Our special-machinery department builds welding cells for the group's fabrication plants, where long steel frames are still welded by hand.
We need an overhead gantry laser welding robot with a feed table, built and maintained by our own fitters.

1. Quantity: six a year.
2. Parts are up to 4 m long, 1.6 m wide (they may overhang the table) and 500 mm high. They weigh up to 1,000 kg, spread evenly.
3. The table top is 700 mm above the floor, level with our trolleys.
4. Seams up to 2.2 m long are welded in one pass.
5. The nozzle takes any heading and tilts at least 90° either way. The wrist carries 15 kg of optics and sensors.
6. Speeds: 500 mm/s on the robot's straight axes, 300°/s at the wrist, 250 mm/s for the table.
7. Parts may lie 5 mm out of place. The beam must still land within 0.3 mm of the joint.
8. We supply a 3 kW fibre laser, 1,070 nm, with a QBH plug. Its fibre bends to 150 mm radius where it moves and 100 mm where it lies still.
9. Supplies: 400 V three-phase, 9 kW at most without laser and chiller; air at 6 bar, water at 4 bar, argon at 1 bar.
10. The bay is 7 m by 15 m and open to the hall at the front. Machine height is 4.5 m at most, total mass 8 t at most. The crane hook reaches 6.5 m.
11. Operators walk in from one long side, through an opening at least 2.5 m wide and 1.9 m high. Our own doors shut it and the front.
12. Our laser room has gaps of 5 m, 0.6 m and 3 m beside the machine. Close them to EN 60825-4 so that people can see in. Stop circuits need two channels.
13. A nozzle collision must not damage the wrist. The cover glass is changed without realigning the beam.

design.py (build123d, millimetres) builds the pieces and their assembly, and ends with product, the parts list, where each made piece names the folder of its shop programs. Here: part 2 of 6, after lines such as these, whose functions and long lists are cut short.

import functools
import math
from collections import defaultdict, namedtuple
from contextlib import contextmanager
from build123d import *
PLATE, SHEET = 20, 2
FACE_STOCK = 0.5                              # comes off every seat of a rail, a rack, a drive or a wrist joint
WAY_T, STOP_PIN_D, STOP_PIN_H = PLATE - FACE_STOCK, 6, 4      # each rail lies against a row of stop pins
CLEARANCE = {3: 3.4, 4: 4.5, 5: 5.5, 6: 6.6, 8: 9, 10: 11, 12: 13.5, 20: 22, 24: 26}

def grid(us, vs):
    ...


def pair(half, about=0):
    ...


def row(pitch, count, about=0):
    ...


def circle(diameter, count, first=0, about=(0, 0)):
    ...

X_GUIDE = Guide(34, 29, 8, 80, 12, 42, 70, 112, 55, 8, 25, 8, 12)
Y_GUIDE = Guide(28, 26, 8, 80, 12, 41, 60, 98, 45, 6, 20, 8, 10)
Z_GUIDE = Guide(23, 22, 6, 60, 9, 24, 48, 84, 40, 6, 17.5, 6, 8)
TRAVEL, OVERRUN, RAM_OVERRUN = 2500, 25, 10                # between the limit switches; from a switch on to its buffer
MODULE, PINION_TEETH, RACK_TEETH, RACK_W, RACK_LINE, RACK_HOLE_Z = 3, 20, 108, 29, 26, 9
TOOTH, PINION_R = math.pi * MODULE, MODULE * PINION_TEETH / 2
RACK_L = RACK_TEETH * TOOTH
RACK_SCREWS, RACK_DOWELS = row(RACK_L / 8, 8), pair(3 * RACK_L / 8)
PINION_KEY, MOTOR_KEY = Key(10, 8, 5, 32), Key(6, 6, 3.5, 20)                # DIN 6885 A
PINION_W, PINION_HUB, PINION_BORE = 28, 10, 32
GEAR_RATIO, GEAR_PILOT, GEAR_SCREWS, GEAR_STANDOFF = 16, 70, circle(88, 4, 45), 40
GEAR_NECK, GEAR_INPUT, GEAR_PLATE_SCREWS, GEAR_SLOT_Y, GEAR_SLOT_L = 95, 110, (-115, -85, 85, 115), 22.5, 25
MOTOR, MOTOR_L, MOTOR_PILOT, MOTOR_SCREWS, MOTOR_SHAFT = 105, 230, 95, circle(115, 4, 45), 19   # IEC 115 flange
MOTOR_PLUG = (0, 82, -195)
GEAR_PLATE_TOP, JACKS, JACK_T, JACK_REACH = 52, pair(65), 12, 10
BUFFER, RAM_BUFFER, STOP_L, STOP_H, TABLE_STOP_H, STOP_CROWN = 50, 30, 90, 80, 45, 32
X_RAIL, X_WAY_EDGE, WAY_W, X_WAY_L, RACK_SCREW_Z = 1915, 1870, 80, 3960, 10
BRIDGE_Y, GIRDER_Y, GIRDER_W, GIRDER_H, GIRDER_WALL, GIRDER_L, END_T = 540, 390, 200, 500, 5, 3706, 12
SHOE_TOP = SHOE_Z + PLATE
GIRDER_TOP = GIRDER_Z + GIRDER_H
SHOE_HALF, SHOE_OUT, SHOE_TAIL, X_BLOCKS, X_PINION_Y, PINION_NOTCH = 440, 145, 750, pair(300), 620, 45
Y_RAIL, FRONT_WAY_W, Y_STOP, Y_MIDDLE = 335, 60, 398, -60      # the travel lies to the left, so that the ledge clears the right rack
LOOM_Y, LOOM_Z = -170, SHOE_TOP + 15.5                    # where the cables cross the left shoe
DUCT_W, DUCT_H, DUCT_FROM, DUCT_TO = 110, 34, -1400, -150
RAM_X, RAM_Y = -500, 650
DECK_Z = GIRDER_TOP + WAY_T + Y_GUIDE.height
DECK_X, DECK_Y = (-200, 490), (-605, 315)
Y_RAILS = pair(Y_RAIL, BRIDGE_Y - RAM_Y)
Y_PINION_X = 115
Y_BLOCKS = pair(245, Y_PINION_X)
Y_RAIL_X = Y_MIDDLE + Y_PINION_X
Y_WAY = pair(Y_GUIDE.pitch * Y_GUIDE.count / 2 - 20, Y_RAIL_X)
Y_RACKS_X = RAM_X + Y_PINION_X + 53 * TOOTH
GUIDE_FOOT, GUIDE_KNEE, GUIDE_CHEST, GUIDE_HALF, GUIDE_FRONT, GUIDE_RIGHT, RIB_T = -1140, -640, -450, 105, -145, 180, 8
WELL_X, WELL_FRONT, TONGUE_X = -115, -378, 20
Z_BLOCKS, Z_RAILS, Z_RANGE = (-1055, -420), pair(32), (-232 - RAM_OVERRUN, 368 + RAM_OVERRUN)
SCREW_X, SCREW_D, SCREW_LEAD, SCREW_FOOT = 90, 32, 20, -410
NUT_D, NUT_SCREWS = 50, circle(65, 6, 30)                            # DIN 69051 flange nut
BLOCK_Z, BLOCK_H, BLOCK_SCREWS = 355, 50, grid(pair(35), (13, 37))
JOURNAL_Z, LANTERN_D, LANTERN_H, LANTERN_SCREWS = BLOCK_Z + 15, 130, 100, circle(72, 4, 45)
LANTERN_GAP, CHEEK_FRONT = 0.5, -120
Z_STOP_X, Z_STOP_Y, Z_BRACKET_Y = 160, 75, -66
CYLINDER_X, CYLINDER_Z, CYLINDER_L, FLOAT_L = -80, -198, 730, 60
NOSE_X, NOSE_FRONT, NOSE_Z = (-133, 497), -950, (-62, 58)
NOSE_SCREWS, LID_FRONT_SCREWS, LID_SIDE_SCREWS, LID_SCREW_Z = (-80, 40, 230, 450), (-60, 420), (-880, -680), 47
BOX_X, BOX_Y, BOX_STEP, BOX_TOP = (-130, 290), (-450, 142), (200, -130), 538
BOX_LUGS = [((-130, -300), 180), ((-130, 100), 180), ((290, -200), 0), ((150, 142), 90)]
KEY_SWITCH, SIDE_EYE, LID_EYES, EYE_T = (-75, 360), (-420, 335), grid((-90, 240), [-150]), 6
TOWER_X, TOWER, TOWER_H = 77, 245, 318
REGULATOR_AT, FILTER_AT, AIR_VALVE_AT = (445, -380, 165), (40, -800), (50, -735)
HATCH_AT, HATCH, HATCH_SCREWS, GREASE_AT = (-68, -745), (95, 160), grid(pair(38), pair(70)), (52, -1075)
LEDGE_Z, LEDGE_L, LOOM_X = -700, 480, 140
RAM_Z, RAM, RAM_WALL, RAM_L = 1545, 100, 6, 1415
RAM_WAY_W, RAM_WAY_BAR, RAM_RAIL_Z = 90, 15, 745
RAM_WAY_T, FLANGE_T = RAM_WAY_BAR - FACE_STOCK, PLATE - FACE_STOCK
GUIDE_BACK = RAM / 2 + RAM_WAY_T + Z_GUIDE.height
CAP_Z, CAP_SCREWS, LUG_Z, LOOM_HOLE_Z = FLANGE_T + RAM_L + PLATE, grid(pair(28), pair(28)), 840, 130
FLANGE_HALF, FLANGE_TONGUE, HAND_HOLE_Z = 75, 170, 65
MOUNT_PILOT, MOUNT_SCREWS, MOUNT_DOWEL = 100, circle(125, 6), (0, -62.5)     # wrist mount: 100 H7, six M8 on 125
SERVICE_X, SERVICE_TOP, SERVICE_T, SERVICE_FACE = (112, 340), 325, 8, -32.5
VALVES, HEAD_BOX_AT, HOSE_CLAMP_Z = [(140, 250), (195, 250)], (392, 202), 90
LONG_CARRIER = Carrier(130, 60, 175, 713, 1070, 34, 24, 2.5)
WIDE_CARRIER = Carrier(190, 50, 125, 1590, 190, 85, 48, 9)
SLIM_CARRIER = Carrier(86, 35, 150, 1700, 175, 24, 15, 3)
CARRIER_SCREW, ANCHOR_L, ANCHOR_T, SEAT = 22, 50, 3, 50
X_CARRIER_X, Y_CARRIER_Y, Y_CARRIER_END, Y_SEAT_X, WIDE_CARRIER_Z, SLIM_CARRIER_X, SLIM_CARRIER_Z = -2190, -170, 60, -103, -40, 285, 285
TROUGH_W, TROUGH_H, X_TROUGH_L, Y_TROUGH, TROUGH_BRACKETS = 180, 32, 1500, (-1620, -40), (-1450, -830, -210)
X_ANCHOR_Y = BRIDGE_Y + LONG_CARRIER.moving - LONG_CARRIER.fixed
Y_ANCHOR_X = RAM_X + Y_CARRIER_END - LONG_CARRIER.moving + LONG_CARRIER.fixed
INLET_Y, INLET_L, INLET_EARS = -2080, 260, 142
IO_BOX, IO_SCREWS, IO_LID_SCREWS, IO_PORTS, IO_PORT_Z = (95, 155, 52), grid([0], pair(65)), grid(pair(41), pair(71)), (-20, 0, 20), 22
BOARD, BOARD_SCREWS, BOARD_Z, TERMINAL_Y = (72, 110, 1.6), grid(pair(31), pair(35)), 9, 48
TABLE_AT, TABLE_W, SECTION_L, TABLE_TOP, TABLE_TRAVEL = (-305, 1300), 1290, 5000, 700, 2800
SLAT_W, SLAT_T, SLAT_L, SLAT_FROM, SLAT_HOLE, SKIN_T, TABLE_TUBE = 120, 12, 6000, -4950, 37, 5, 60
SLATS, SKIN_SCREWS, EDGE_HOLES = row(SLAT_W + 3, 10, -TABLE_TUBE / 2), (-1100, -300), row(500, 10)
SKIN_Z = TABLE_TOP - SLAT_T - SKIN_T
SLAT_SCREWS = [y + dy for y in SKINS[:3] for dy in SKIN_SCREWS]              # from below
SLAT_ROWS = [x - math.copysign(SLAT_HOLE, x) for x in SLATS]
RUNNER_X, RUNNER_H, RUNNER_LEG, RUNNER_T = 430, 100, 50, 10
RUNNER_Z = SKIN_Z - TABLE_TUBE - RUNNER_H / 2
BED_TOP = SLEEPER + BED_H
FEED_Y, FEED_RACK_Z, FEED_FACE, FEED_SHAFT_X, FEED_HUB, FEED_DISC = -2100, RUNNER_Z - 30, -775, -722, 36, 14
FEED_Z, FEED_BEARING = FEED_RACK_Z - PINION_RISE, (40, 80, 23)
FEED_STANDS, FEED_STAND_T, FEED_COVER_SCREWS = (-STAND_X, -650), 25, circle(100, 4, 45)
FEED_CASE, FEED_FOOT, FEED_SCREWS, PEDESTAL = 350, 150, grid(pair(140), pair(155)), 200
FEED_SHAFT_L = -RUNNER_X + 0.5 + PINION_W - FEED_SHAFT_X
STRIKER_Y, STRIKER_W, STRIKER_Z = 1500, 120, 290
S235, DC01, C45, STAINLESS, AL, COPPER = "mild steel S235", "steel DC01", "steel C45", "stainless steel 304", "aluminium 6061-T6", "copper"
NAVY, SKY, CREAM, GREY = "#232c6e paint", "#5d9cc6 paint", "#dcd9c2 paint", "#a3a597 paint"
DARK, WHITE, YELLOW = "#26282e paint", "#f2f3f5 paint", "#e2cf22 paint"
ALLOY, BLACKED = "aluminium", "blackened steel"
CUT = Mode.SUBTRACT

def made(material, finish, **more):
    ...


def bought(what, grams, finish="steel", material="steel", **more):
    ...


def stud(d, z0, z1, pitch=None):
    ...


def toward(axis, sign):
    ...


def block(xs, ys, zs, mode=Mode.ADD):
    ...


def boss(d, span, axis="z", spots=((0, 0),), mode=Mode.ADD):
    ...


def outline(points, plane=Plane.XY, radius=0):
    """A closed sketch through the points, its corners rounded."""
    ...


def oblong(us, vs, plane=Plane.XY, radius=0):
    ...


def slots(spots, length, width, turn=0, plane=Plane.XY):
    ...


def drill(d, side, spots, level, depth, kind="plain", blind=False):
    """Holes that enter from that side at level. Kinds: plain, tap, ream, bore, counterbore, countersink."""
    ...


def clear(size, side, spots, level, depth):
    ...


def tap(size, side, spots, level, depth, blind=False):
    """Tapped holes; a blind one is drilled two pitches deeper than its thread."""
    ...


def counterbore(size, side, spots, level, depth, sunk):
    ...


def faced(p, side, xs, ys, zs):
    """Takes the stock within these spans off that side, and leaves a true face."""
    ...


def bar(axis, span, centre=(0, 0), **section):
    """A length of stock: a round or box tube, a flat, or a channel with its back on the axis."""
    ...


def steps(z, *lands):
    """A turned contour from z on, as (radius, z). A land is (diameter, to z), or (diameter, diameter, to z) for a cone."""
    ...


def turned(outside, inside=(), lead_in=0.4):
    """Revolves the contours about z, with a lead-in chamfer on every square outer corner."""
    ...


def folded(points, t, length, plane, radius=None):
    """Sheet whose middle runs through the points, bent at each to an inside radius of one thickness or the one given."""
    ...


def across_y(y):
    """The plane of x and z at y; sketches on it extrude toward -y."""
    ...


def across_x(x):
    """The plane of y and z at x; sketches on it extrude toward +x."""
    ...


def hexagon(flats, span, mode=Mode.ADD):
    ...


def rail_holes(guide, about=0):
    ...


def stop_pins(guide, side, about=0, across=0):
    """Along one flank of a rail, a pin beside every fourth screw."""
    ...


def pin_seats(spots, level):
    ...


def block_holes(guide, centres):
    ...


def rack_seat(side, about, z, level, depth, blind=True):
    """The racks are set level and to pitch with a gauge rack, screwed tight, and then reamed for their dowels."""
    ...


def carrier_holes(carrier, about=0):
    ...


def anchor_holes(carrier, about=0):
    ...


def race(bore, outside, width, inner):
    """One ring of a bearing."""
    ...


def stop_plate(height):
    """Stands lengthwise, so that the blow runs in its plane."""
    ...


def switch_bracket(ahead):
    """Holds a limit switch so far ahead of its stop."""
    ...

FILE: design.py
@made(S235, DARK)
def make_feed_stand():
    height, (_, outside, width) = FEED_Z - BED_TOP, FEED_BEARING
    with BuildPart() as p:
        extrude(outline([(-100, 0), (100, 0), (60, height + 60), (-60, height + 60)]), FEED_STAND_T)
        drill(outside - 10, "+z", [(0, height)], FEED_STAND_T, FEED_STAND_T)
        drill(outside - 0.02, "+z", [(0, height)], FEED_STAND_T, width, "bore", True)
        tap(6, "+z", [(u, height + v) for u, v in FEED_COVER_SCREWS], FEED_STAND_T, 12, True)
    return p.part


@made(S235, DARK)
def make_feed_bearing_cover():
    """Shuts the outer bearing in its stand."""
    with BuildPart() as p:
        boss(116, (0, 4))
        drill(FEED_BEARING[1] - 10, "+z", [(0, 0)], 4, 4)
        clear(6, "+z", FEED_COVER_SCREWS, 4, 4)
    return p.part


SPHERICAL = "sealed spherical roller bearing 22208, 40 x 80 x 23"       # aligns itself in the welded stands


@bought(SPHERICAL, 260)
def make_feed_bearing_inner():
    return race(*FEED_BEARING, True)


@bought(SPHERICAL, 260)
def make_feed_bearing_outer():
    return race(*FEED_BEARING, False)


FEED_KEYS = (FEED_HUB / 2 + 1, FEED_SHAFT_L - (PINION_W + PINION_HUB) / 2)


def keys(key, d, zs, mode=Mode.ADD):
    """Keys along a shaft of that diameter, or their keyways."""
    extrude(slots(grid([0], zs), key.l, key.w, 90, across_x(d / 2 - key.sunk)), key.h, mode=mode)


def keyed_bore(key, d, span):
    boss(d, span, mode=CUT)
    block((0, d / 2 + key.h - key.sunk + 0.3), pair(key.w / 2), span, CUT)


@made(C45, BLACKED)
def make_feed_shaft():
    """6400 N on the pinion, 120 from the bearing, bend it with 122 MPa."""
    (inner, outer), (bore, _, width) = (x - FEED_STAND_T - FEED_SHAFT_X for x in FEED_STANDS), FEED_BEARING
    with BuildPart() as p:
        turned(steps(0, (PINION_BORE - 0.02, FEED_HUB), (bore - 0.4, outer - 2), (bore - 0.4, bore + 0.02, outer), (bore + 0.02, outer + width), (45, inner),
                     (bore + 0.02, inner + width), (bore + 0.02, bore - 0.4, inner + width + 2),
                     (bore - 0.4, FEED_SHAFT_L - PINION_W - PINION_HUB), (PINION_BORE - 0.02, FEED_SHAFT_L - 0.5)))
        keys(PINION_KEY, PINION_BORE, FEED_KEYS, CUT)
        tap(8, "+z", [(0, 0)], FEED_SHAFT_L - 0.5, 16, True)
    return p.part


@bought("parallel key DIN 6885 A 10x8x32", 19)
def make_feed_key():
    with BuildPart() as p:
        keys(PINION_KEY, PINION_BORE, [0])
    return p.part


@bought("parallel key DIN 6885 A 6x6x20", 5)
def make_coupling_key():
    with BuildPart() as p:
        keys(MOTOR_KEY, MOTOR_SHAFT, [0])
    return p.part


FEED_DRIVE = "geared servo motor 400 V 1.5 kW, 36:1, 120 N m, keyed shaft 32, with brake, encoder and fan"


@bought(FEED_DRIVE, 42000, "#b9b59c paint", "cast iron")
def make_feed_gear_case():
    side = [(0, -FEED_FOOT), (0, 160), (50 - FEED_CASE, 160), (-FEED_CASE, 100), (-FEED_CASE, -FEED_FOOT)]
    with BuildPart() as p:
        extrude(outline(side, across_y(125)), 250)
        fillet(p.edges().filter_by(lambda e: e.center().Z > -FEED_FOOT + 1), 15)
        block((-FEED_CASE, 0), pair(175), (-FEED_FOOT, PLATE - FEED_FOOT))
        boss(185, (-FEED_CASE - 150, -FEED_CASE), "x")
        boss(210, (-FEED_CASE - 150, -FEED_CASE - 132), "x")
        boss(12, (-FEED_CASE - 132, -FEED_CASE - 124), "x", circle(196, 8, 22.5))      # flange bolts
        extrude(oblong((80 - FEED_CASE, -30), pair(95), Plane.XY.offset(160), 15), 5)  # inspection cover, its bolts, and the breather
        boss(16, (165, 172), spots=grid(row(100, 3, 25 - FEED_CASE / 2), pair(78)))
        boss(24, (80, 122), spots=[(-FEED_CASE - 30, 0)])
        boss(60.2, (-60, -5), "x", mode=CUT)
        boss(50.2, (-5, 0), "x", mode=CUT)
        clear(12, "+z", [(x - FEED_CASE / 2, y) for x, y in FEED_SCREWS], PLATE - FEED_FOOT, PLATE)
    return p.part


@bought(FEED_DRIVE, 21000, "#1f1f21 paint", "aluminium")
def make_feed_motor():
    with BuildPart() as p:
        boss(190, (0, 260))
        with Locations((0, 0, 130)), PolarLocations(97, 24):
            Box(12, 8, 240)
    return p.part


@bought(FEED_DRIVE, 2500, "#8e8c80 paint")
def make_feed_fan_cowl():
    with BuildPart() as p:
        boss(208, (0, 220))
        fillet(p.edges().group_by(Axis.Z)[-1], 22)
        extrude(slots(grid([0], row(18, 7)), 100, 8, plane=Plane.XY.offset(214)), 6, mode=CUT)
    return p.part


@bought(FEED_DRIVE, 1200)
def make_feed_output():
    """From the feed shaft's end."""
    with BuildPart() as p:
        turned(steps(FEED_FACE - FEED_SHAFT_X - 59.9, (60, FEED_FACE - FEED_SHAFT_X - 5.1), (50, -FEED_DISC - FEED_HUB - 1), (PINION_BORE - 0.02, -FEED_DISC - 1)))
        keys(PINION_KEY, PINION_BORE, [-FEED_DISC - FEED_KEYS[0]])
    return p.part


@bought("Oldham coupling 90 x 86, keyed hubs 32 and 32, 250 N m, for 3 mm of offset", 3400, BLACKED)
def make_feed_coupling():
    """Takes up what the gear's pedestal stands off the bed."""
    far = -FEED_DISC - FEED_HUB
    with BuildPart() as p:
        turned(steps(far, (90, -FEED_DISC), (86, 0), (90, FEED_HUB)))
        for hub in ((far, -FEED_DISC), (-0.5, FEED_HUB)):
            keyed_bore(PINION_KEY, PINION_BORE, hub)
    return p.part


@made(S235, DARK)
def make_pedestal_plate():
    with BuildPart() as p:
        extrude(oblong(pair(FEED_CASE / 2), pair(180), radius=10), PLATE)
        tap(12, "+z", FEED_SCREWS, PLATE, PLATE)
        drill(60, "+z", [(0, 0)], PLATE, PLATE)
        clear(12, "+z", circle(290, 4), PLATE, PLATE)                  # for floor anchors
    return p.part


@made(S235, DARK)
def make_pedestal_tube():
    with BuildPart() as p:
        bar("z", (0, FEED_Z - FEED_FOOT - 2 * PLATE), type="box", w=PEDESTAL, h=PEDESTAL, wall=8)
    return p.part


RUNNER = "precision guide profile 100 x 50 for combined rollers, 5000 long, track machined to 80 +0.15, web and back machined"


def runner(racks):
    """A channel that opens toward +x. The runners are clamped to gauge bars while the table is welded onto them; their butts are welded from outside."""
    with BuildPart() as p:
        bar("y", pair(SECTION_L / 2), type="channel", w=RUNNER_H, h=RUNNER_LEG, wall=RUNNER_T)
        if racks:
            rack_seat("-x", -FEED_Y - SECTION_L / 2, FEED_RACK_Z - RUNNER_Z, 0, RUNNER_T, False)
    return p.part


@bought(RUNNER, 70650, DARK, "structural steel S355")
def make_runner():
    return runner(False)


@bought(RUNNER + ", tapped M8", 70550, DARK, "structural steel S355")
def make_rack_runner():
    return runner(True)


TABLE_SECTION = dict(type="box", w=TABLE_TUBE, h=TABLE_TUBE, wall=4)


@made(S235, DARK)
def make_table_cross_tube():
    with BuildPart() as p:
        bar("x", pair(TABLE_W / 2 - TABLE_TUBE), **TABLE_SECTION)
        drill(6, "-z", [(0, 0)], -TABLE_TUBE / 2, 4)                   # vent
    return p.part


@made(S235, "#55544a paint")
def make_table_side_tube():
    with BuildPart() as p:
        bar("y", pair(SECTION_L / 2), **TABLE_SECTION)
    return p.part


@made(S235, DARK)
def make_striker():
    with BuildPart() as p:
        block(pair(STRIKER_W / 2), (0, SKIN_Z - 10 - STRIKER_Z), (0, PLATE))
    return p.part


@made(S235, "#6f6d66 paint")
def make_table_skin():
    with BuildPart() as p:
        block(pair(TABLE_W / 2), pair(SECTION_L / 4 - 0.5), (0, SKIN_T))
        clear(5, "+z", grid(SLAT_ROWS, SKIN_SCREWS), SKIN_T, SKIN_T)
    return p.part


@made(S235, "#a89a88 paint")
def make_clamp_rail():
    with BuildPart() as p:
        bar("y", pair(SECTION_L / 2), (0, SLAT_T / 2), type="rect", w=SLAT_T, h=TABLE_TUBE)
        tap(12, "+z", grid([0], EDGE_HOLES), SLAT_T, SLAT_T)
    return p.part


@made("aluminium 6063-T6", WHITE)
def make_slat():
    with BuildPart() as p:
        bar("y", pair(SLAT_L / 2), (0, SLAT_T / 2), type="rect", w=SLAT_T, h=SLAT_W)
        tap(5, "-z", grid([SLAT_HOLE], [y - SLAT_FROM - SLAT_L / 2 for y in SLAT_SCREWS]), 0, 8.5, True)
    return p.part


# ------------------------------------------------------------------ guides, racks and drives

def rail_section(guide, play=0):
    half, top, waist = guide.rail_w / 2 + play, guide.rail_h + play, 3
    side = [(half, 0), (half, top - 16), (half - waist, top - 13), (half - waist, top - 8 - 2 * play), (half, top - 5 - 2 * play), (half, top)]
    return side + [(-y, z) for y, z in side[::-1]]


def rail(guide):
    half = rail_holes(guide)[-1] + 20
    with BuildPart() as p:
        extrude(outline(rail_section(guide), across_x(-half)), 2 * half)
        counterbore(guide.screw, "+z", grid(rail_holes(guide), [0]), guide.rail_h, guide.rail_h, guide.sunk)
    return p.part


def guide_block(guide):
    with BuildPart() as p:
        block(pair(guide.block_l / 2 - 14), pair(guide.block_w / 2), (guide.under, guide.height))
        block(pair(guide.block_l / 2), pair(guide.block_w / 2 - 1), (guide.under, guide.height - 4))      # end caps with wipers
        extrude(outline(rail_section(guide, 0.02), Plane.YZ), guide.block_l, both=True, mode=CUT)
        tap(guide.tap, "+z", block_holes(guide, [(0, 0)]), guide.height, guide.deep, True)
    return p.part


GUIDE = "linear guide HGR{0} rail with HGH{0}CA blocks"


@bought(GUIDE.format(35), 20900)
def make_bridge_rail():
    return rail(X_GUIDE)


@bought(GUIDE.format(35), 1450)
def make_bridge_block():
    return guide_block(X_GUIDE)


@bought(GUIDE.format(30), 14100)
def make_carriage_rail():
    return rail(Y_GUIDE)


@bought(GUIDE.format(30), 880)
def make_carriage_block():
    return guide_block(Y_GUIDE)


@bought(GUIDE.format(25), 4370)
def make_ram_rail():
    return rail(Z_GUIDE)


@bought(GUIDE.format(25), 510)
def make_ram_block():
    return guide_block(Z_GUIDE)


RACK_SET, PRESSURE, BACKLASH = "rack and pinion set, module 3, hardened and ground", math.radians(20), 0.12


@bought(RACK_SET, 5900)
def make_rack():
    """Teeth up, a gap in the middle; the face that is screwed on lies at y = 0."""
    half = lambda z: TOOTH / 4 - BACKLASH / 2 - (z - RACK_LINE) * math.tan(PRESSURE)
    root, tip = RACK_LINE - 1.25 * MODULE, RACK_LINE + MODULE
    teeth = [(x + s * half(z), z) for x in row(TOOTH, RACK_TEETH) for s, z in ((-1, root), (-1, tip), (1, tip), (1, root))]
    end = RACK_L / 2 - 0.1
    with BuildPart() as p:
        extrude(outline([(-end, 0), (-end, root), *teeth, (end, root), (end, 0)], Plane.XZ), RACK_W)
        counterbore(8, "-y", grid(RACK_SCREWS, [RACK_HOLE_Z]), -RACK_W, RACK_W, 9)
        drill(8.02, "-y", grid(RACK_DOWELS, [RACK_HOLE_Z]), -RACK_W, RACK_W, "ream")
    return p.part


@bought(RACK_SET, 520)
def make_pinion():
    base, root, tip = PINION_R * math.cos(PRESSURE), PINION_R - 1.25 * MODULE, PINION_R + MODULE
    involute = lambda r: math.tan(math.acos(min(base / r, 1))) - math.acos(min(base / r, 1))
    flank = [(r, math.pi / 2 / PINION_TEETH + involute(PINION_R) - involute(r)) for r in (root, base, PINION_R, tip)]
    with BuildPart() as p:
        with BuildSketch():
            with BuildLine():
                for k in range(PINION_TEETH):
                    side = lambda k, s: [(r * math.cos(math.tau * k / PINION_TEETH + s * a), r * math.sin(math.tau * k / PINION_TEETH + s * a)) for r, a in flank]
                    rising, falling = side(k, -1), side(k, 1)
                    Line(*rising[:2])
                    ThreePointArc(*rising[1:])
                    Line(rising[-1], falling[-1])
                    ThreePointArc(*falling[:0:-1])
                    Polyline(falling[1], falling[0], side(k + 1, -1)[0])
            make_face()
        extrude(amount=PINION_W)
        boss(46, (-PINION_HUB, 0))
        keyed_bore(PINION_KEY, PINION_BORE, (-PINION_HUB, PINION_W))
    return p.part


@made(S235, BLACKED)
def make_pinion_washer():
    with BuildPart() as p:
        boss(40, (0, 3))
        clear(8, "+z", [(0, 0)], 3, 3)
    return p.part


@made(S235, CREAM)
def make_gear_plate():
    """Slots let the pinion be set into mesh."""
    with BuildPart() as p:
        extrude(outline([(-52, -52), (52, -52), (52, -10), (135, 0), (135, GEAR_PLATE_TOP), (-135, GEAR_PLATE_TOP), (-135, 0), (-52, -10)], radius=8), PLATE)
        drill(GEAR_PILOT + 0.02, "+z", [(0, 0)], PLATE, PLATE, "bore")
        clear(8, "+z", GEAR_SCREWS, PLATE, PLATE)
        extrude(slots(grid(GEAR_PLATE_SCREWS, [GEAR_SLOT_Y]), GEAR_SLOT_L, CLEARANCE[10], 90), PLATE, mode=CUT)
    return p.part


@made(S235, CREAM)
def make_jack_lug():
    """On a gear plate's top; its screw carries the drive while the mesh is set, and keeps it there."""
    with BuildPart() as p:
        block(pair(10), (-JACK_REACH - PLATE + 6, 8), (0, JACK_T))
        tap(8, "+z", [(0, 0)], JACK_T, JACK_T)
    return p.part


GEARBOX, GEAR_CENTRE = "right-angle planetary gearbox size 100, 16:1, 150 N m", -GEAR_NECK - MOTOR / 2
PINION_SEAT = GEAR_STANDOFF + PLATE - 0.5 - PINION_W


@bought(GEARBOX, 8200, CREAM, "aluminium")
def make_gearbox():
    with BuildPart() as p:
        boss(100, (-GEAR_NECK, 0))
        boss(GEAR_PILOT, (0, 10))
        extrude(oblong(pair(MOTOR / 2), pair(MOTOR / 2, GEAR_CENTRE), across_x(-MOTOR / 2), 6), GEAR_INPUT + MOTOR / 2)
        boss(100, (-MOTOR / 2 - 12, 0), "x", [(0, GEAR_CENTRE)])
        boss(40.1, (GEAR_CENTRE - 25, 10), mode=CUT)
        boss(36.1, (0, GEAR_INPUT), "x", [(0, GEAR_CENTRE)], CUT)
        boss(MOTOR_PILOT + 0.04, (GEAR_INPUT - 4, GEAR_INPUT), "x", [(0, GEAR_CENTRE)], CUT)
        tap(8, "+z", GEAR_SCREWS, 0, 18, True)
        tap(8, "+x", [(y, z + GEAR_CENTRE) for y, z in MOTOR_SCREWS], GEAR_INPUT, 16, True)
    return p.part


@bought(GEARBOX, 1300)
def make_gearbox_output():
    with BuildPart() as p:
        turned(steps(GEAR_CENTRE - 24.9, (40, PINION_SEAT - PINION_HUB), (PINION_BORE - 0.02, PINION_SEAT + PINION_W - 0.5)))
        keys(PINION_KEY, PINION_BORE, [PINION_SEAT + (PINION_W - PINION_HUB) / 2])
        tap(8, "+z", [(0, 0)], PINION_SEAT + PINION_W - 0.5, 16, True)
    return p.part


@bought(GEARBOX, 550)
def make_gearbox_input():
    with BuildPart() as p:
        boss(36, (8, GEAR_INPUT - 20.1))
        keyed_bore(MOTOR_KEY, MOTOR_SHAFT, (8, 40.1))
    return p.part


SERVO = "AC servo motor 400 V 1.5 kW, 5 N m at 3000 rpm, with 24 V brake of 9 N m and absolute encoder"


@bought(SERVO, 6400, "#202124 paint", "aluminium")
def make_servo_motor():
    with BuildPart() as p:
        extrude(oblong(pair(50), pair(50)), -MOTOR_L)
        for x, y in grid((-1, 1), (-1, 1)):
            block((32 * x, 60 * x), (32 * y, 60 * y), (-MOTOR_L, 0), CUT)         # room for the key
        extrude(oblong(pair(MOTOR / 2), pair(MOTOR / 2), radius=6), -12)
        boss(MOTOR_PILOT, (0, 3))
        boss(26, (45, MOTOR_PLUG[1]), "y", [(0, MOTOR_PLUG[2])])                   # keyed M23 hybrid plug
        boss(25.1, (-180, 3), mode=CUT)
        clear(8, "+z", MOTOR_SCREWS, 0, 12)
    return p.part


@bought(SERVO, 800)
def make_servo_rotor():
    with BuildPart() as p:
        turned(steps(-179.9, (25, 2), (MOTOR_SHAFT - 0.02, 40)))
        keys(MOTOR_KEY, MOTOR_SHAFT, [27])
    return p.part


# ------------------------------------------------------------------ cable carriers

def carrier_band(c, inner, outer, start, end):
    """The side view of a carrier from start to end, measured along it from the moving end."""
    bend = math.pi * c.r

    def at(s, offset):
        turn = min(max(s - c.moving, 0), bend) / c.r
        run = max(c.moving - s, s - c.moving - bend, 0)
        return (run - (c.r + offset) * math.sin(turn), (c.r + offset) * math.cos(turn))
    marks = [start, *(s for s in (c.moving, c.moving + bend) if start < s < end), end]
    with BuildLine() as line:
        for offset in (inner, outer):
            for a, b in zip(marks, marks[1:]):
                if c.moving < (a + b) / 2 < c.moving + bend:
                    ThreePointArc(at(a, offset), at((a + b) / 2, offset), at(b, offset))
                else:
                    Line(at(a, offset), at(b, offset))
        for s in (start, end):
            Line(at(s, inner), at(s, outer))
    return Plane.XZ * Face(line.wire())


def carrier(c, screw=CARRIER_SCREW, window=None):
    """Bent about y at the origin, both runs toward +x, the moving one on top."""
    length, half, end_link = c.moving + math.pi * c.r + c.fixed, c.h / 2, screw + 18
    ribs = [pair(c.rib / 2, s) for s in row(c.pitch, int((length - end_link - ANCHOR_L) / c.pitch), (length + end_link - ANCHOR_L) / 2)]
    inside = half - c.proud - 2
    with BuildPart() as p:
        extrude(carrier_band(c, c.proud - half, half - c.proud, 0, length), c.w / 2 - 2, both=True)
        extrude(Sketch([carrier_band(c, -half, half, *span) for span in [(0, end_link), *ribs, (length - ANCHOR_L, length)]]), c.w / 2, both=True)
        extrude(carrier_band(c, -inside, inside, end_link, length), c.w / 2 - 6, both=True, mode=CUT)
        block((c.moving - end_link - 1, c.moving), pair(c.w / 2 - 16), pair(inside, c.r), CUT)
        if window:
            block(pair(55, c.moving - window), pair(25), (c.r, c.r + half), CUT)
        clear(6, "+z", grid([c.moving - screw], carrier_holes(c)), c.r + half, c.h)
    return p.part


def anchor(c):
    """An end bracket: a frame round the last link, with a foot under the outer face of the fixed run."""
    floor, xs = -c.r - c.h / 2, (c.fixed - ANCHOR_L, c.fixed)
    with BuildPart() as p:
        block(xs, pair(c.w / 2 + 19), (floor - ANCHOR_T, floor))
        block(xs, pair(c.w / 2 + 4), (floor, floor + c.h + ANCHOR_T))
        block(xs, pair(c.w / 2 + 0.1), (floor - 0.1, floor + c.h + 0.1), CUT)
        clear(5, "+z", grid([sum(xs) / 2], anchor_holes(c)), floor, ANCHOR_T)
    return p.part


CARRIER = "closed cable carrier {0.w} x {0.h}, bend radius {0.r}, with end brackets"


@bought(CARRIER.format(LONG_CARRIER), 5200, "#b5b6b0 plastic", "PA6-GF30")
def make_long_carrier():
    return carrier(LONG_CARRIER)


@bought(CARRIER.format(LONG_CARRIER), 350, "zinc steel")
def make_long_anchor():
    return anchor(LONG_CARRIER)


@bought(CARRIER.format(WIDE_CARRIER), 5600, "#1c1d21 plastic", "PA6-GF30")
def make_wide_carrier():
    return carrier(WIDE_CARRIER, PLATE / 2 - WIDE_CARRIER_Z, LOOM_HOLE_Z + 30 - WIDE_CARRIER_Z)


@bought(CARRIER.format(WIDE_CARRIER), 400, "zinc steel")
def make_wide_anchor():
    return anchor(WIDE_CARRIER)


@bought(CARRIER.format(SLIM_CARRIER), 2400, "#4a4d4c plastic", "PA6-GF30")
def make_slim_carrier():
    return carrier(SLIM_CARRIER)


@bought(CARRIER.format(SLIM_CARRIER), 220, "zinc steel")
def make_slim_anchor():
    return anchor(SLIM_CARRIER)


def trough(span, holes=()):
    half = (TROUGH_W - SHEET) / 2
    with BuildPart() as p:
        folded([(-half, TROUGH_H), (-half, SHEET / 2), (half, SHEET / 2), (half, TROUGH_H)], SHEET, span[1] - span[0], across_x(span[0]))
        if holes:
            clear(5, "+z", holes, SHEET, SHEET)
    return p.part


@made(DC01, NAVY)
def make_hood_trough():
    return trough(pair(X_TROUGH_L / 2), grid([X_ANCHOR_Y + ANCHOR_L / 2], anchor_holes(LONG_CARRIER)))


@made(DC01, NAVY)
def make_end_trough():
    return trough(pair(X_TROUGH_L / 2, X_TROUGH_L))


@made(DC01, NAVY)
def make_inlet_trough():
    return trough(pair(X_TROUGH_L / 2, -X_TROUGH_L), grid(pair(INLET_EARS, INLET_Y), pair(65)))


@made(DC01, CREAM)
def make_bridge_trough():
    return trough(Y_TROUGH, grid([Y_ANCHOR_X - ANCHOR_L / 2], anchor_holes(LONG_CARRIER)))


@bought("connector box with keyed heavy-duty sockets, 400 V 35 A, earth stud, and bulkheads for fibre, gas, air and water", 3200, GREY, "aluminium")
def make_connector_box():
    with BuildPart() as p:
        extrude(oblong(pair(80), pair(INLET_L / 2), radius=6), 150)
        block(pair(80), pair(INLET_EARS + 10), (0, 3))
        for y in pair(60):
            block((-105, -80), pair(45, y), (70, 120))
        clear(5, "+z", grid(pair(65), pair(INLET_EARS)), 3, 3)
    return p.part


# ------------------------------------------------------------------ bridge

@made(S235, CREAM)
def make_girder():
    with BuildPart() as p:
        bar("x", pair(GIRDER_L / 2), type="box", w=GIRDER_W, h=GIRDER_H, wall=GIRDER_WALL)
    return p.part


@made(S235, CREAM)
def make_bridge_end():
    half, top = GIRDER_Y + GIRDER_W / 2 + 8, GIRDER_TOP - SHOE_TOP
    notch = [(LOOM_Y - 60, 0), (LOOM_Y - 60, 45), (LOOM_Y + 60, 45), (LOOM_Y + 60, 0)]
    with BuildPart() as p:
        extrude(outline([(-half, 0), *notch, (SHOE_TAIL, 0), (SHOE_TAIL, 50), (half, 200), (half, top), (-half, top)]), END_T)
        extrude(oblong(pair(200), (140, top - 100), radius=60), END_T, mode=CUT)
        drill(60, "+z", grid(pair(GIRDER_Y), [top / 2]), END_T, END_T)             # vents
    return p.part


@made(S235, CREAM)
def make_bridge_shoe():
    """Stands on two blocks; its tail carries the X drive."""
    inner, tail = X_WAY_EDGE - GEAR_STANDOFF - X_RAIL, -20
    raw, (near, far) = inner - FACE_STOCK, pair(PINION_NOTCH, X_PINION_Y)
    with BuildPart() as p:
        extrude(outline([(raw, -SHOE_HALF), (SHOE_OUT, -SHOE_HALF), (SHOE_OUT, SHOE_HALF), (tail, SHOE_HALF), (tail, SHOE_TAIL), (raw, SHOE_TAIL),
                         (raw, far), (inner + PINION_NOTCH, far), (inner + PINION_NOTCH, near), (raw, near)], radius=4), PLATE)
        faced(p, "-x", (raw, inner), (-SHOE_HALF, SHOE_TAIL), (0, PLATE))
        clear(8, "+z", block_holes(X_GUIDE, grid([0], X_BLOCKS)), PLATE, PLATE)
        tap(10, "-x", [(X_PINION_Y + y, PLATE / 2) for y in GEAR_PLATE_SCREWS], inner, 20, True)
    return p.part


@bought("split cable entry grommet 120 x 45", 90, "black rubber", "rubber EPDM")
def make_loom_grommet():
    with BuildPart() as p:
        block((-END_T - 12, 4), pair(60), (0, 45))
        block((-END_T - 12, 4), pair(46), (2, 29), CUT)
    return p.part


@made(S235, CREAM)
def make_carrier_arm():
    with BuildPart() as p:
        block((X_CARRIER_X - 70 + X_RAIL + SHOE_OUT, 0), (LOOM_Y - 70, 60), (0, 10))
    return p.part


@made(S235, GREY)
def make_carrier_seat():
    with BuildPart() as p:
        bar("y", pair(LONG_CARRIER.w / 2 + 2), type="rect", w=SEAT, h=40)
        tap(6, "+z", grid([0], carrier_holes(LONG_CARRIER)), SEAT / 2, 13, True)
    return p.part


@made(S235, GREY)
def make_nose_seat():
    with BuildPart() as p:
        bar("y", pair(LONG_CARRIER.w / 2 + 22), type="box", w=SEAT, h=40, wall=5)
        tap(5, "+z", grid([0], anchor_holes(LONG_CARRIER)), SEAT / 2, 5)
    return p.part


@made(S235, CREAM)
def make_front_way():
    with BuildPart() as p:
        bar("x", Y_WAY, (0, PLATE / 2), type="rect", w=FRONT_WAY_W, h=PLATE)
        faced(p, "+z", Y_WAY, pair(FRONT_WAY_W / 2), (WAY_T, PLATE))
        tap(8, "+z", grid(rail_holes(Y_GUIDE, Y_RAIL_X), [0]), WAY_T, WAY_T)
        pin_seats(stop_pins(Y_GUIDE, -1, Y_RAIL_X), WAY_T)
    return p.part


REAR_WAY_EDGE = WAY_W - FRONT_WAY_W / 2


@made(S235, CREAM)
def make_rear_way():
    raw = REAR_WAY_EDGE + FACE_STOCK
    with BuildPart() as p:
        bar("x", Y_WAY, (raw - WAY_W / 2, PLATE / 2), type="rect", w=WAY_W, h=PLATE)
        faced(p, "+z", Y_WAY, (raw - WAY_W, raw), (WAY_T, PLATE))
        faced(p, "+y", Y_WAY, (REAR_WAY_EDGE, raw), (0, PLATE))
        tap(8, "+z", grid(rail_holes(Y_GUIDE, Y_RAIL_X), [0]), WAY_T, WAY_T)
        pin_seats(stop_pins(Y_GUIDE, 1, Y_RAIL_X), WAY_T)
        rack_seat("+y", Y_RACKS_X, RACK_SCREW_Z, REAR_WAY_EDGE, 14)
    return p.part


@made(S235, CREAM)
def make_carriage_stop():
    return stop_plate(STOP_H)


@made(S235, CREAM)
def make_trough_bracket():
    reach = BRIDGE_Y - GIRDER_Y - GIRDER_W / 2 - Y_CARRIER_Y + TROUGH_W / 2
    with BuildPart() as p:
        extrude(outline([(0, 0), (-reach, 0), (-reach, -15), (0, -120)]), 12)
    return p.part


@made(DC01, CREAM)
def make_cable_duct():
    half = (DUCT_W - SHEET) / 2
    with BuildPart() as p:
        folded([(-half, 0), (-half, -DUCT_H), (half, -DUCT_H), (half, 0)], SHEET, DUCT_TO - DUCT_FROM, Plane.YZ)
    return p.part


# ------------------------------------------------------------------ carriage

CARRIAGE_BOX_AT = (235, -330)
SLIM_MOVING_Y = SERVICE_FACE - SLIM_CARRIER.h / 2
SLIM_POST_Y = SLIM_MOVING_Y + 2 * SLIM_CARRIER.r + SLIM_CARRIER.h / 2 + ANCHOR_T
WIDE_ANCHOR_Z = RAM_Z + WIDE_CARRIER_Z + WIDE_CARRIER.moving - WIDE_CARRIER.fixed - DECK_Z
SLIM_ANCHOR_Z = RAM_Z + SLIM_CARRIER_Z + SLIM_CARRIER.moving - SLIM_CARRIER.fixed - DECK_Z
LUG_HOLES = [(x + 15 * math.cos(math.radians(turn)), y + 15 * math.sin(math.radians(turn))) for (x, y), turn in BOX_LUGS]


@made(S235, GREY)
def make_platform():
    back, raw = GUIDE_BACK + PLATE + 0.5, DECK_Y[1] + FACE_STOCK
    with BuildPart() as p:
        extrude(oblong(DECK_X, (DECK_Y[0], raw), radius=5), PLATE)
        block(pair(PINION_NOTCH, Y_PINION_X), (DECK_Y[1] - 55, raw), (0, PLATE), CUT)
        faced(p, "+y", DECK_X, (DECK_Y[1], raw), (0, PLATE))
        extrude(outline([(WELL_X, WELL_FRONT), (GUIDE_RIGHT, WELL_FRONT), (GUIDE_RIGHT, back), (TONGUE_X - 0.5, back), (TONGUE_X - 0.5, GUIDE_BACK), (WELL_X, GUIDE_BACK)]), PLATE, mode=CUT)
        extrude(oblong(pair(50, SLIM_CARRIER_X), (-80, 150), radius=10), PLATE, mode=CUT)
        clear(8, "+z", block_holes(Y_GUIDE, grid(Y_BLOCKS, Y_RAILS)), PLATE, PLATE)
        tap(5, "+z", LUG_HOLES + [(CARRIAGE_BOX_AT[0] + x, CARRIAGE_BOX_AT[1] + y) for x, y in IO_SCREWS], PLATE, 10, True)
        tap(10, "+y", [(Y_PINION_X + x, PLATE / 2) for x in GEAR_PLATE_SCREWS], DECK_Y[1], 20, True)
        tap(6, "-y", grid(NOSE_SCREWS, [PLATE / 2]), DECK_Y[0], 14, True)
    return p.part


GUIDE_TAPER = [(DECK_X[0], GUIDE_KNEE), (-GUIDE_HALF, GUIDE_FOOT), (GUIDE_HALF, GUIDE_FOOT), (GUIDE_HALF, GUIDE_KNEE), (GUIDE_RIGHT + RIB_T, GUIDE_KNEE + 60)]


@made(S235, DARK)
def make_guide_back():
    top, right = BLOCK_Z + BLOCK_H, GUIDE_RIGHT - 0.5
    with BuildPart() as p:
        extrude(outline([*GUIDE_TAPER, (GUIDE_RIGHT + RIB_T, 0), (right, 0), (right, top), (TONGUE_X, top), (TONGUE_X, 0), (DECK_X[0], 0)]), PLATE)
        extrude(slots([(0, -750)], 420, 90, 90), PLATE, mode=CUT)
        extrude(slots([(40, -190)], 240, 120, 90), PLATE, mode=CUT)
        clear(6, "+z", block_holes(Z_GUIDE, grid(Z_RAILS, Z_BLOCKS)), PLATE, PLATE)
        clear(10, "+z", [(SCREW_X + x, BLOCK_Z + z) for x, z in BLOCK_SCREWS], PLATE, PLATE)
    return p.part


@made(S235, DARK)
def make_guide_front():
    with BuildPart() as p:
        extrude(outline([*GUIDE_TAPER, (GUIDE_RIGHT + RIB_T, GUIDE_CHEST), (DECK_X[0], GUIDE_CHEST)]), 5)
        tap(5, "+z", [(x + dx, z) for x, z in (FILTER_AT, AIR_VALVE_AT) for dx in pair(32)], 5, 5)
        tap(5, "+z", [(HATCH_AT[0] + u, HATCH_AT[1] + v) for u, v in HATCH_SCREWS] + grid([GREASE_AT[0]], pair(32, GREASE_AT[1])), 5, 5)
        extrude(oblong(pair(HATCH[0] / 2 - 18, HATCH_AT[0]), pair(HATCH[1] / 2 - 18, HATCH_AT[1]), radius=8), 5, mode=CUT)
    return p.part


@made(DC01, "#434a50 paint")
def make_guide_hatch():
    with BuildPart() as p:
        extrude(oblong(pair(HATCH[0] / 2), pair(HATCH[1] / 2), radius=5), SHEET)
        clear(5, "+z", HATCH_SCREWS, SHEET, SHEET)
    return p.part


@made(S235, DARK)
def make_thrust_cheek():
    """Stands over the gusset and braces the guide's tongue, so that the screw's thrust runs in its plane."""
    back, top = GUIDE_BACK + PLATE + 8, BLOCK_Z + BLOCK_H
    with BuildPart() as p:
        extrude(outline([(back, PLATE), (back, top), (30, top), (CHEEK_FRONT, 60), (CHEEK_FRONT, PLATE)]), 12)
    return p.part


@made(S235, DARK)
def make_guide_left_rib():
    x = DECK_X[0] + RIB_T / 2
    with BuildPart() as p:
        folded([(RIB_T / 2 - GUIDE_HALF, GUIDE_FOOT + 1), (x, GUIDE_KNEE), (x, 0)], RIB_T, GUIDE_BACK - GUIDE_FRONT, across_y(GUIDE_BACK), 12)
    return p.part


@made(S235, DARK)
def make_guide_right_rib():
    with BuildPart() as p:
        block((GUIDE_FRONT, GUIDE_BACK), (GUIDE_FOOT, GUIDE_CHEST), (0, RIB_T))
    return p.part


@made(S235, DARK)
def make_guide_gusset():
    with BuildPart() as p:
        extrude(outline([(GUIDE_BACK, 0), (WELL_FRONT, 0), (WELL_FRONT, -30), (GUIDE_FRONT, GUIDE_CHEST + 10), (GUIDE_FRONT, GUIDE_KNEE + 60), (GUIDE_BACK, GUIDE_KNEE + 60)]), RIB_T)
    return p.part


@made(S235, DARK)
def make_ledge():
    """Stands out to the right under the bridge."""
    with BuildPart() as p:
        folded([(0, 2), (98, 2), (98, 45)], 4, LEDGE_L, Plane.YZ, 5)
    return p.part


@made(S235, DARK)
def make_cylinder_shelf():
    with BuildPart() as p:
        block((DECK_X[0] + RIB_T - CYLINDER_X, 26), (-40, GUIDE_BACK), (0, PLATE))
        tap(32, "+z", [(0, 0)], PLATE, PLATE)
    return p.part


@made(S235, DARK)
def make_ram_stop():
    """The buffer stands close to the root; the far end only carries the switch."""
    with BuildPart() as p:
        block(pair(18.5), (Z_BRACKET_Y, GUIDE_BACK), (0, PLATE))
        tap(8, "+z", [(0, Z_STOP_Y)], PLATE, PLATE)
    return p.part

@made(S235, DARK)
def make_ram_switch_bracket():
    return switch_bracket(RAM_BUFFER + RAM_OVERRUN)


def anchor_post(c, zs, height):
    with BuildPart() as p:
        block(pair(c.w / 2 + 22), zs, (0, RIB_T))
        tap(5, "+z", grid(anchor_holes(c), [height + ANCHOR_L / 2]), RIB_T, RIB_T)
    return p.part


@made(S235, DARK)
def make_wide_anchor_post():
    return anchor_post(WIDE_CARRIER, (WIDE_ANCHOR_Z, 0), WIDE_ANCHOR_Z)


@made(S235, DARK)
def make_slim_anchor_post():
    return anchor_post(SLIM_CARRIER, (PLATE, SLIM_ANCHOR_Z + ANCHOR_L), SLIM_ANCHOR_Z)


@made(S235, DARK)
def make_regulator_post():
    top = REGULATOR_AT[2] + 12
    with BuildPart() as p:
        extrude(outline([(-20, PLATE), (20, PLATE), (20, top - 24), (42, top - 24), (42, top), (-42, top), (-42, top - 24), (-20, top - 24)]), RIB_T)
        tap(5, "+z", grid(pair(32), [REGULATOR_AT[2]]), RIB_T, RIB_T)
    return p.part


def valve_foot():
    block(pair(40), pair(10), (0, 3))
    clear(5, "+z", grid(pair(32), [0]), 3, 3)


@bought("precision air regulator G1/4 with gauge, 0 to 8 bar", 480, "#2d2f2c paint", "aluminium")
def make_balance_regulator():
    with BuildPart() as p:
        block(pair(24), pair(28), (0, 50))
        for d, span in ((42, (28, 75)), (14, (75, 120)), (50, (120, 138))):
            boss(d, span, "y", [(0, 25)])
        boss(12, (24, 50), "x", [(-15, 35)])
        boss(42, (50, 75), "x", [(-15, 35)])
        valve_foot()
    return p.part


@bought("air filter G1/4 with bowl", 260, ALLOY, "aluminium")
def make_air_filter():
    with BuildPart() as p:
        block(pair(20), pair(20), (0, 44))
        boss(34, (-95, -20), "y", [(0, 24)])
        boss(10, (-112, -95), "y", [(0, 24)])
        valve_foot()
    return p.part


@bought("grease distributor with nipple and four outlets", 60, ALLOY, "aluminium")
def make_grease_block():
    with BuildPart() as p:
        block(pair(24), pair(8), (0, 18))
        turned(steps(18, (5, 23), (6.5, 4, 27)))
        valve_foot()
    return p.part


@bought("solenoid valve G1/8, 24 V 4 W, with keyed plug", 190, "#30332f plastic", "aluminium")
def make_solenoid_valve():
    with BuildPart() as p:
        block(pair(22), pair(13), (0, 26))
        boss(24, (26, 58))
        block((0, 20), pair(8), (36, 54))
        valve_foot()
    return p.part


BEND = 2 * SHEET


@made(DC01, GREY)
def make_nose_tray():
    """Its corners are open; the carrier enters through the low left wall."""
    (left, right), (low, high), back, h = NOSE_X, NOSE_Z, DECK_Y[0], SHEET / 2
    gap = BEND + 1
    with BuildPart() as p:
        folded([(NOSE_FRONT + h, high - 3), (NOSE_FRONT + h, low + h), (back - h, low + h), (back - h, PLATE - 1)], SHEET, right - left - 2 * gap, across_x(left + gap))
        folded([(left + h, high), (left + h, low + h), (right - h, low + h), (right - h, high - 3)], SHEET, back - NOSE_FRONT - 2 * gap, across_y(back - gap))
        block((left - 1, left + 3), pair(LONG_CARRIER.w / 2 + 3, Y_CARRIER_Y - RAM_Y), (low + SEAT, high), CUT)
        clear(6, "+y", grid(NOSE_SCREWS, [PLATE / 2]), back, SHEET)
        clear(4, "-y", grid(LID_FRONT_SCREWS, [LID_SCREW_Z]), NOSE_FRONT, SHEET)
        clear(4, "+x", grid(LID_SIDE_SCREWS, [LID_SCREW_Z]), right, SHEET)
    return p.part


@made(DC01, GREY)
def make_nose_lid():
    (left, right), top, back, h = NOSE_X, NOSE_Z[1] + SHEET / 2, BOX_Y[0] - 1, SHEET / 2
    with BuildPart() as p:
        folded([(NOSE_FRONT - h, top - 20), (NOSE_FRONT - h, top), (back, top)], SHEET, right - left - 3, across_x(left))
        folded([(left, top), (right + h, top), (right + h, top - 20)], SHEET, back - NOSE_FRONT - 3, across_y(back))
        clear(4, "-y", grid(LID_FRONT_SCREWS, [LID_SCREW_Z]), NOSE_FRONT - SHEET, SHEET)
        clear(4, "+x", grid(LID_SIDE_SCREWS, [LID_SCREW_Z]), right + SHEET, SHEET)
    return p.part


@made(DC01, GREY)
def make_box_front():
    (left, right), (front, back), h = BOX_X, BOX_Y, SHEET / 2
    with BuildPart() as p:
        folded([(left + h, back), (left + h, front + h), (right - h, front + h), (right - h, BOX_STEP[1])], SHEET, BOX_TOP - PLATE, Plane.XY.offset(PLATE))
        block(pair(42, LOOM_X), (front - 1, front + 3), (PLATE, NOSE_Z[1] - 2), CUT)      # cable way from the nose
        drill(16.2, "-y", [KEY_SWITCH], front, SHEET)
    return p.part


@made(DC01, GREY)
def make_box_back():
    (left, right), back, (x, y), h = BOX_X, BOX_Y[1], BOX_STEP, SHEET / 2
    with BuildPart() as p:
        folded([(right - SHEET, y - h), (x - h, y - h), (x - h, back - h), (left + SHEET, back - h)], SHEET, BOX_TOP - PLATE, Plane.XY.offset(PLATE))
        block((x + 12, right - 8), (y - 3, y + 1), (PLATE, 130), CUT)              # cable way to the slim carrier and the Y motor
    return p.part


@made(DC01, GREY)
def make_box_lid():
    (left, right), (front, back), (x, y) = BOX_X, BOX_Y, BOX_STEP
    with BuildPart() as p:
        extrude(outline([(left, front), (right, front), (right, y), (x, y), (x, back), (left, back)], radius=2), SHEET)
        extrude(oblong(pair(TOWER / 2 - 10, TOWER_X), pair(TOWER / 2 - 4), radius=5), SHEET, mode=CUT)
    return p.part


@made(DC01, GREY)
def make_tower_half():
    half = (TOWER - SHEET) / 2
    with BuildPart() as p:
        folded([(-half, half - SHEET / 2), (-half, -half), (half + SHEET / 2, -half)], SHEET, TOWER_H, Plane.XY)
    return p.part


@made(DC01, GREY)
def make_tower_lid():
    with BuildPart() as p:
        extrude(oblong(pair(TOWER / 2), pair(TOWER / 2), radius=2), SHEET)
        extrude(slots(grid([0], row(20, 7)), 160, 6), SHEET, mode=CUT)             # lets the motor's heat out
    return p.part


@made(S235, GREY)
def make_box_lug():
    with BuildPart() as p:
        block((0, 26), pair(15), (0, 3))
        clear(5, "+z", [(15, 0)], 3, 3)
    return p.part


@made(S235, GREY)
def make_lifting_eye():
    """The hall's crane lifts the 25 kg cover."""
    with BuildPart() as p:
        extrude(oblong((0, 50), pair(18)), EYE_T)
        fillet(p.edges().filter_by(Axis.Z).group_by(Axis.X)[-1], 16)
        extrude(slots([(25, 0)], 34, 20), EYE_T, mode=CUT)
    return p.part


@bought("service key switch 24 V, M16", 45, "#4c4d48 paint", "brass", threads=stud(16, 0, -22))
def make_key_switch():
    with BuildPart() as p:
        extrude(oblong(pair(16), pair(19), radius=4), 4)
        turned(steps(-22, (16, 0), (20, 9)))
        block(pair(1), pair(5), (5, 9), CUT)
    return p.part


ENCLOSURE = "die-cast enclosure 155 x 95 x 56 with lid and six grommets"


@bought(ENCLOSURE, 380, "#8d8f88 paint", "aluminium")
def make_board_box():
    w, l, h = IO_BOX
    with BuildPart() as p:
        extrude(oblong(pair(w / 2), pair(l / 2), radius=6), h)
        extrude(oblong(pair(w / 2 - 3), pair(l / 2 - 3), Plane.XY.offset(3), 3), h, mode=CUT)
        boss(11, (0, h), spots=IO_LID_SCREWS)
        boss(7, (0, BOARD_Z), spots=BOARD_SCREWS)
        for end in pair(l / 2):
            boss(15, pair(2, end), "y", grid(IO_PORTS, [IO_PORT_Z]))
        boss(6, pair(l), "y", grid(IO_PORTS, [IO_PORT_Z]), CUT)
        tap(4, "+z", IO_LID_SCREWS, h, 10, True)
        tap(3, "+z", BOARD_SCREWS, BOARD_Z, 6, True)
        clear(5, "+z", IO_SCREWS, 3, 3)
    return p.part


@bought(ENCLOSURE, 150, "#8d8f88 paint", "aluminium")
def make_board_box_lid():
    with BuildPart() as p:
        extrude(oblong(pair(IO_BOX[0] / 2), pair(IO_BOX[1] / 2), radius=6), 4)
        clear(4, "+z", IO_LID_SCREWS, 4, 4)
    return p.part


@made("FR4", "green plastic")
def make_signal_board():
    with BuildPart() as p:
        block(pair(BOARD[0] / 2), pair(BOARD[1] / 2), (0, BOARD[2]))
        drill(3.2, "+z", BOARD_SCREWS, BOARD[2], BOARD[2])
    return p.part


# ------------------------------------------------------------------ Z drive

BALL_SCREW = "ball screw 32 x 20 with flange nut and machined end"
SCREW_KEY_Z = 78


@bought(BALL_SCREW, 4900, threads=stud(25, 30, 42, 1.5))
def make_ball_screw():
    """From the shoulder under its bearings. It turns 1500 rpm at full speed; with 650 free under the nut it may turn 2170."""
    with BuildPart() as p:
        turned(steps(SCREW_FOOT - JOURNAL_Z, (SCREW_D, 0), (25, 42), (MOTOR_SHAFT - 0.02, 90)))
        keys(MOTOR_KEY, MOTOR_SHAFT, [SCREW_KEY_Z], CUT)
    return p.part


@bought(BALL_SCREW, 850)
def make_ball_nut():
    with BuildPart() as p:
        turned(steps(-68, (NUT_D - 0.02, 0), (80, 12)), steps(-68, (SCREW_D + 0.06, 12)))
        clear(8, "+z", NUT_SCREWS, 12, 12)
    return p.part


@bought("angular contact ball bearing 7205 B, 25 x 52 x 15, matched for preload", 45)
def make_screw_bearing_inner():
    return race(25, 52, 15, True)


@bought("angular contact ball bearing 7205 B, 25 x 52 x 15, matched for preload", 85)
def make_screw_bearing_outer():
    return race(25, 52, 15, False)


@bought("lock nut KMK5 with locking insert, M25 x 1.5, for a four-lug socket", 30, threads=[{"male": False, "d": 25, "pitch": 1.5, "from": [0, 0, 0], "to": [0, 0, 9]}])
def make_lock_nut():
    with BuildPart() as p:
        turned(steps(0, (32, 38, 2), (38, 9)), steps(0, (25, 9)))
        with PolarLocations(19, 4):
            Box(4, 5, 20, mode=CUT)
    return p.part


@bought("bellows coupling 40 x 64, keyed hubs 19 and 19, 30 N m", 210, ALLOY, "aluminium")
def make_coupling():
    with BuildPart() as p:
        turned(steps(0, (40, 30), *[(d, 33 + 3 * k) for k, d in enumerate((32, 38, 32, 38, 32))], (40, 64)))
        keyed_bore(MOTOR_KEY, MOTOR_SHAFT, (0, 30))
        keyed_bore(MOTOR_KEY, MOTOR_SHAFT, (34.9, 64))
    return p.part


@made(AL, ALLOY)
def make_bearing_block():
    with BuildPart() as p:
        bar("y", (-56, GUIDE_BACK), (0, BLOCK_H / 2), type="rect", w=BLOCK_H, h=100)
        drill(44, "+z", [(0, 0)], BLOCK_H, BLOCK_H)
        drill(52.01, "+z", [(0, 0)], BLOCK_H, BLOCK_Z + BLOCK_H - JOURNAL_Z, "bore", True)      # seat of two 7205
        tap(8, "+z", LANTERN_SCREWS, BLOCK_H, 18, True)
        tap(10, "+y", BLOCK_SCREWS, GUIDE_BACK, 24, True)
    return p.part


@made(AL, ALLOY)
def make_lantern():
    """Carries the Z motor; its face stays clear of the block, so its screws clamp the bearings' outer rings whatever their width."""
    with BuildPart() as p:
        turned(steps(-5, (51.96, LANTERN_GAP), (LANTERN_D, LANTERN_H)), steps(-5, (44, LANTERN_H - 4), (MOTOR_PILOT + 0.03, LANTERN_H)))
        counterbore(8, "+z", LANTERN_SCREWS, LANTERN_H - 4, LANTERN_H - 4, 31)
        tap(8, "+z", MOTOR_SCREWS, LANTERN_H, 16, True)
    return p.part


CYLINDER = "round air cylinder, bore 50, stroke 680, nose M32 x 1.5, rod end M14 x 1.5"      # 5.3 bar under its piston carry the ram's 95 kg
ROD_L = 766


@bought(CYLINDER, 1700, "stainless steel", "stainless steel", threads=stud(32, 0, -PLATE))
def make_balance_cylinder():
    with BuildPart() as p:
        turned(steps(-PLATE, (32, 0), (53, CYLINDER_L)))
        boss(50, (20, CYLINDER_L - 8), mode=CUT)
        boss(16.1, (-PLATE, 20), mode=CUT)
    return p.part


@bought(CYLINDER, 1250, "chrome", threads=stud(14, 0, -15))
def make_balance_rod():
    with BuildPart() as p:
        turned(steps(-15, (14, 0), (16, ROD_L - 40), (49.9, ROD_L - 22)))
    return p.part


@bought("floating rod coupler M14 x 1.5, for 2 mm of offset and 5 degrees", 260, "zinc steel", threads=stud(14, 0, -15))
def make_rod_coupler():
    with BuildPart() as p:
        turned(steps(-15, (14, 0), (20, 10), (30, 38), (20, FLOAT_L)))
        hexagon(22, (FLOAT_L - 14, FLOAT_L - 2))
        tap(14, "+z", [(0, 0)], FLOAT_L, 18, True)
    return p.part


# ------------------------------------------------------------------ ram

@made(S235, DARK)
def make_ram_tube():
    with BuildPart() as p:
        bar("z", (FLANGE_T, FLANGE_T + RAM_L), type="box", w=RAM, h=RAM, wall=RAM_WALL)
        drill(45, "-y", [(0, LOOM_HOLE_Z)], -RAM / 2, RAM_WALL)
        for s in (-1, 1):                                              # finger holes to the swivel's plug
            drill(50, toward("x", s), [(0, HAND_HOLE_Z)], s * RAM / 2, RAM_WALL)
    return p.part


@made(S235, DARK)
def make_ram_way():
    xs = pair(rail_holes(Z_GUIDE)[-1] + 20)
    with BuildPart() as p:
        bar("x", xs, (0, RAM_WAY_BAR / 2), type="rect", w=RAM_WAY_W, h=RAM_WAY_BAR)
        faced(p, "+z", xs, pair(RAM_WAY_W / 2), (RAM_WAY_T, RAM_WAY_BAR))
        tap(6, "+z", grid(rail_holes(Z_GUIDE), Z_RAILS), RAM_WAY_T, RAM_WAY_T)
        for side, y in zip((1, -1), Z_RAILS):
            pin_seats(stop_pins(Z_GUIDE, side, across=y), RAM_WAY_T)
    return p.part


@made(S235, DARK)
def make_ram_flange():
    """Its face and pilot are finished on the welded ram, true to the rail seats."""
    half, raw = WIDE_CARRIER.w / 2 + 2, FLANGE_T - PLATE
    with BuildPart() as p:
        extrude(outline([(-half, -FLANGE_HALF), (half, -FLANGE_HALF), (FLANGE_TONGUE, -45), (FLANGE_TONGUE, -10), (70, FLANGE_HALF), (-70, FLANGE_HALF), (-half, 0)],
                        Plane.XY.offset(raw), 3), PLATE)
        drill(88, "-z", [(0, 0)], raw, PLATE)
        faced(p, "-z", (-half, FLANGE_TONGUE), pair(FLANGE_HALF), (raw, 0))
        drill(MOUNT_PILOT, "-z", [(0, 0)], 0, 5, "bore", True)
        tap(8, "-z", MOUNT_SCREWS, 0, 14, True)
        drill(5.98, "-z", [MOUNT_DOWEL], 0, PLATE, "ream")
        tap(6, "-y", grid(carrier_holes(WIDE_CARRIER), [PLATE / 2]), -FLANGE_HALF, 13, True)
    return p.part


@made(S235, DARK)
def make_ram_plug():
    with BuildPart() as p:
        extrude(oblong(pair(RAM / 2), pair(RAM / 2), radius=2 * RAM_WALL), PLATE)
        tap(10, "+z", CAP_SCREWS, PLATE, PLATE)
    return p.part


@made(S235, BLACKED)
def make_ram_cap():
    half, right, back = RAM / 2, Z_STOP_X + 16, Z_STOP_Y + 20
    with BuildPart() as p:
        extrude(outline([(-half, -half), (right, -half), (right, back), (70, back), (60, half), (-half, half)], radius=8), PLATE)
        drill(NUT_D + 0.02, "+z", [(SCREW_X, 0)], PLATE, PLATE, "bore")
        tap(8, "+z", [(SCREW_X + x, y) for x, y in NUT_SCREWS], PLATE, PLATE)
        clear(10, "+z", CAP_SCREWS, PLATE, PLATE)
    return p.part


@made(S235, DARK)
def make_balance_lug():
    with BuildPart() as p:
        extrude(outline([(-16, -14), (-RAM / 2 - CYLINDER_X, -30), (-RAM / 2 - CYLINDER_X, 30), (-16, 14)]), 15)
        tap(14, "+z", [(0, 0)], 15, 15)
    return p.part


@made(S235, GREY)
def make_service_plate():
    (left, right), (x, z) = SERVICE_X, HEAD_BOX_AT
    low, high = pair(IO_BOX[1] / 2, z)
    with BuildPart() as p:
        extrude(outline([(left, FLANGE_T), (right, FLANGE_T), (right, low), (x + 30, low), (x + 30, high), (right, high), (right, SERVICE_TOP), (left, SERVICE_TOP)], radius=3), SERVICE_T)
        tap(6, "+z", grid(carrier_holes(SLIM_CARRIER, SLIM_CARRIER_X), [SLIM_CARRIER_Z + CARRIER_SCREW, HOSE_CLAMP_Z]), SERVICE_T, SERVICE_T)
        tap(5, "+z", [(u, v + dv) for u, v in VALVES for dv in pair(32)] + [(x + u, z + v) for u, v in IO_SCREWS], SERVICE_T, SERVICE_T)
    return p.part
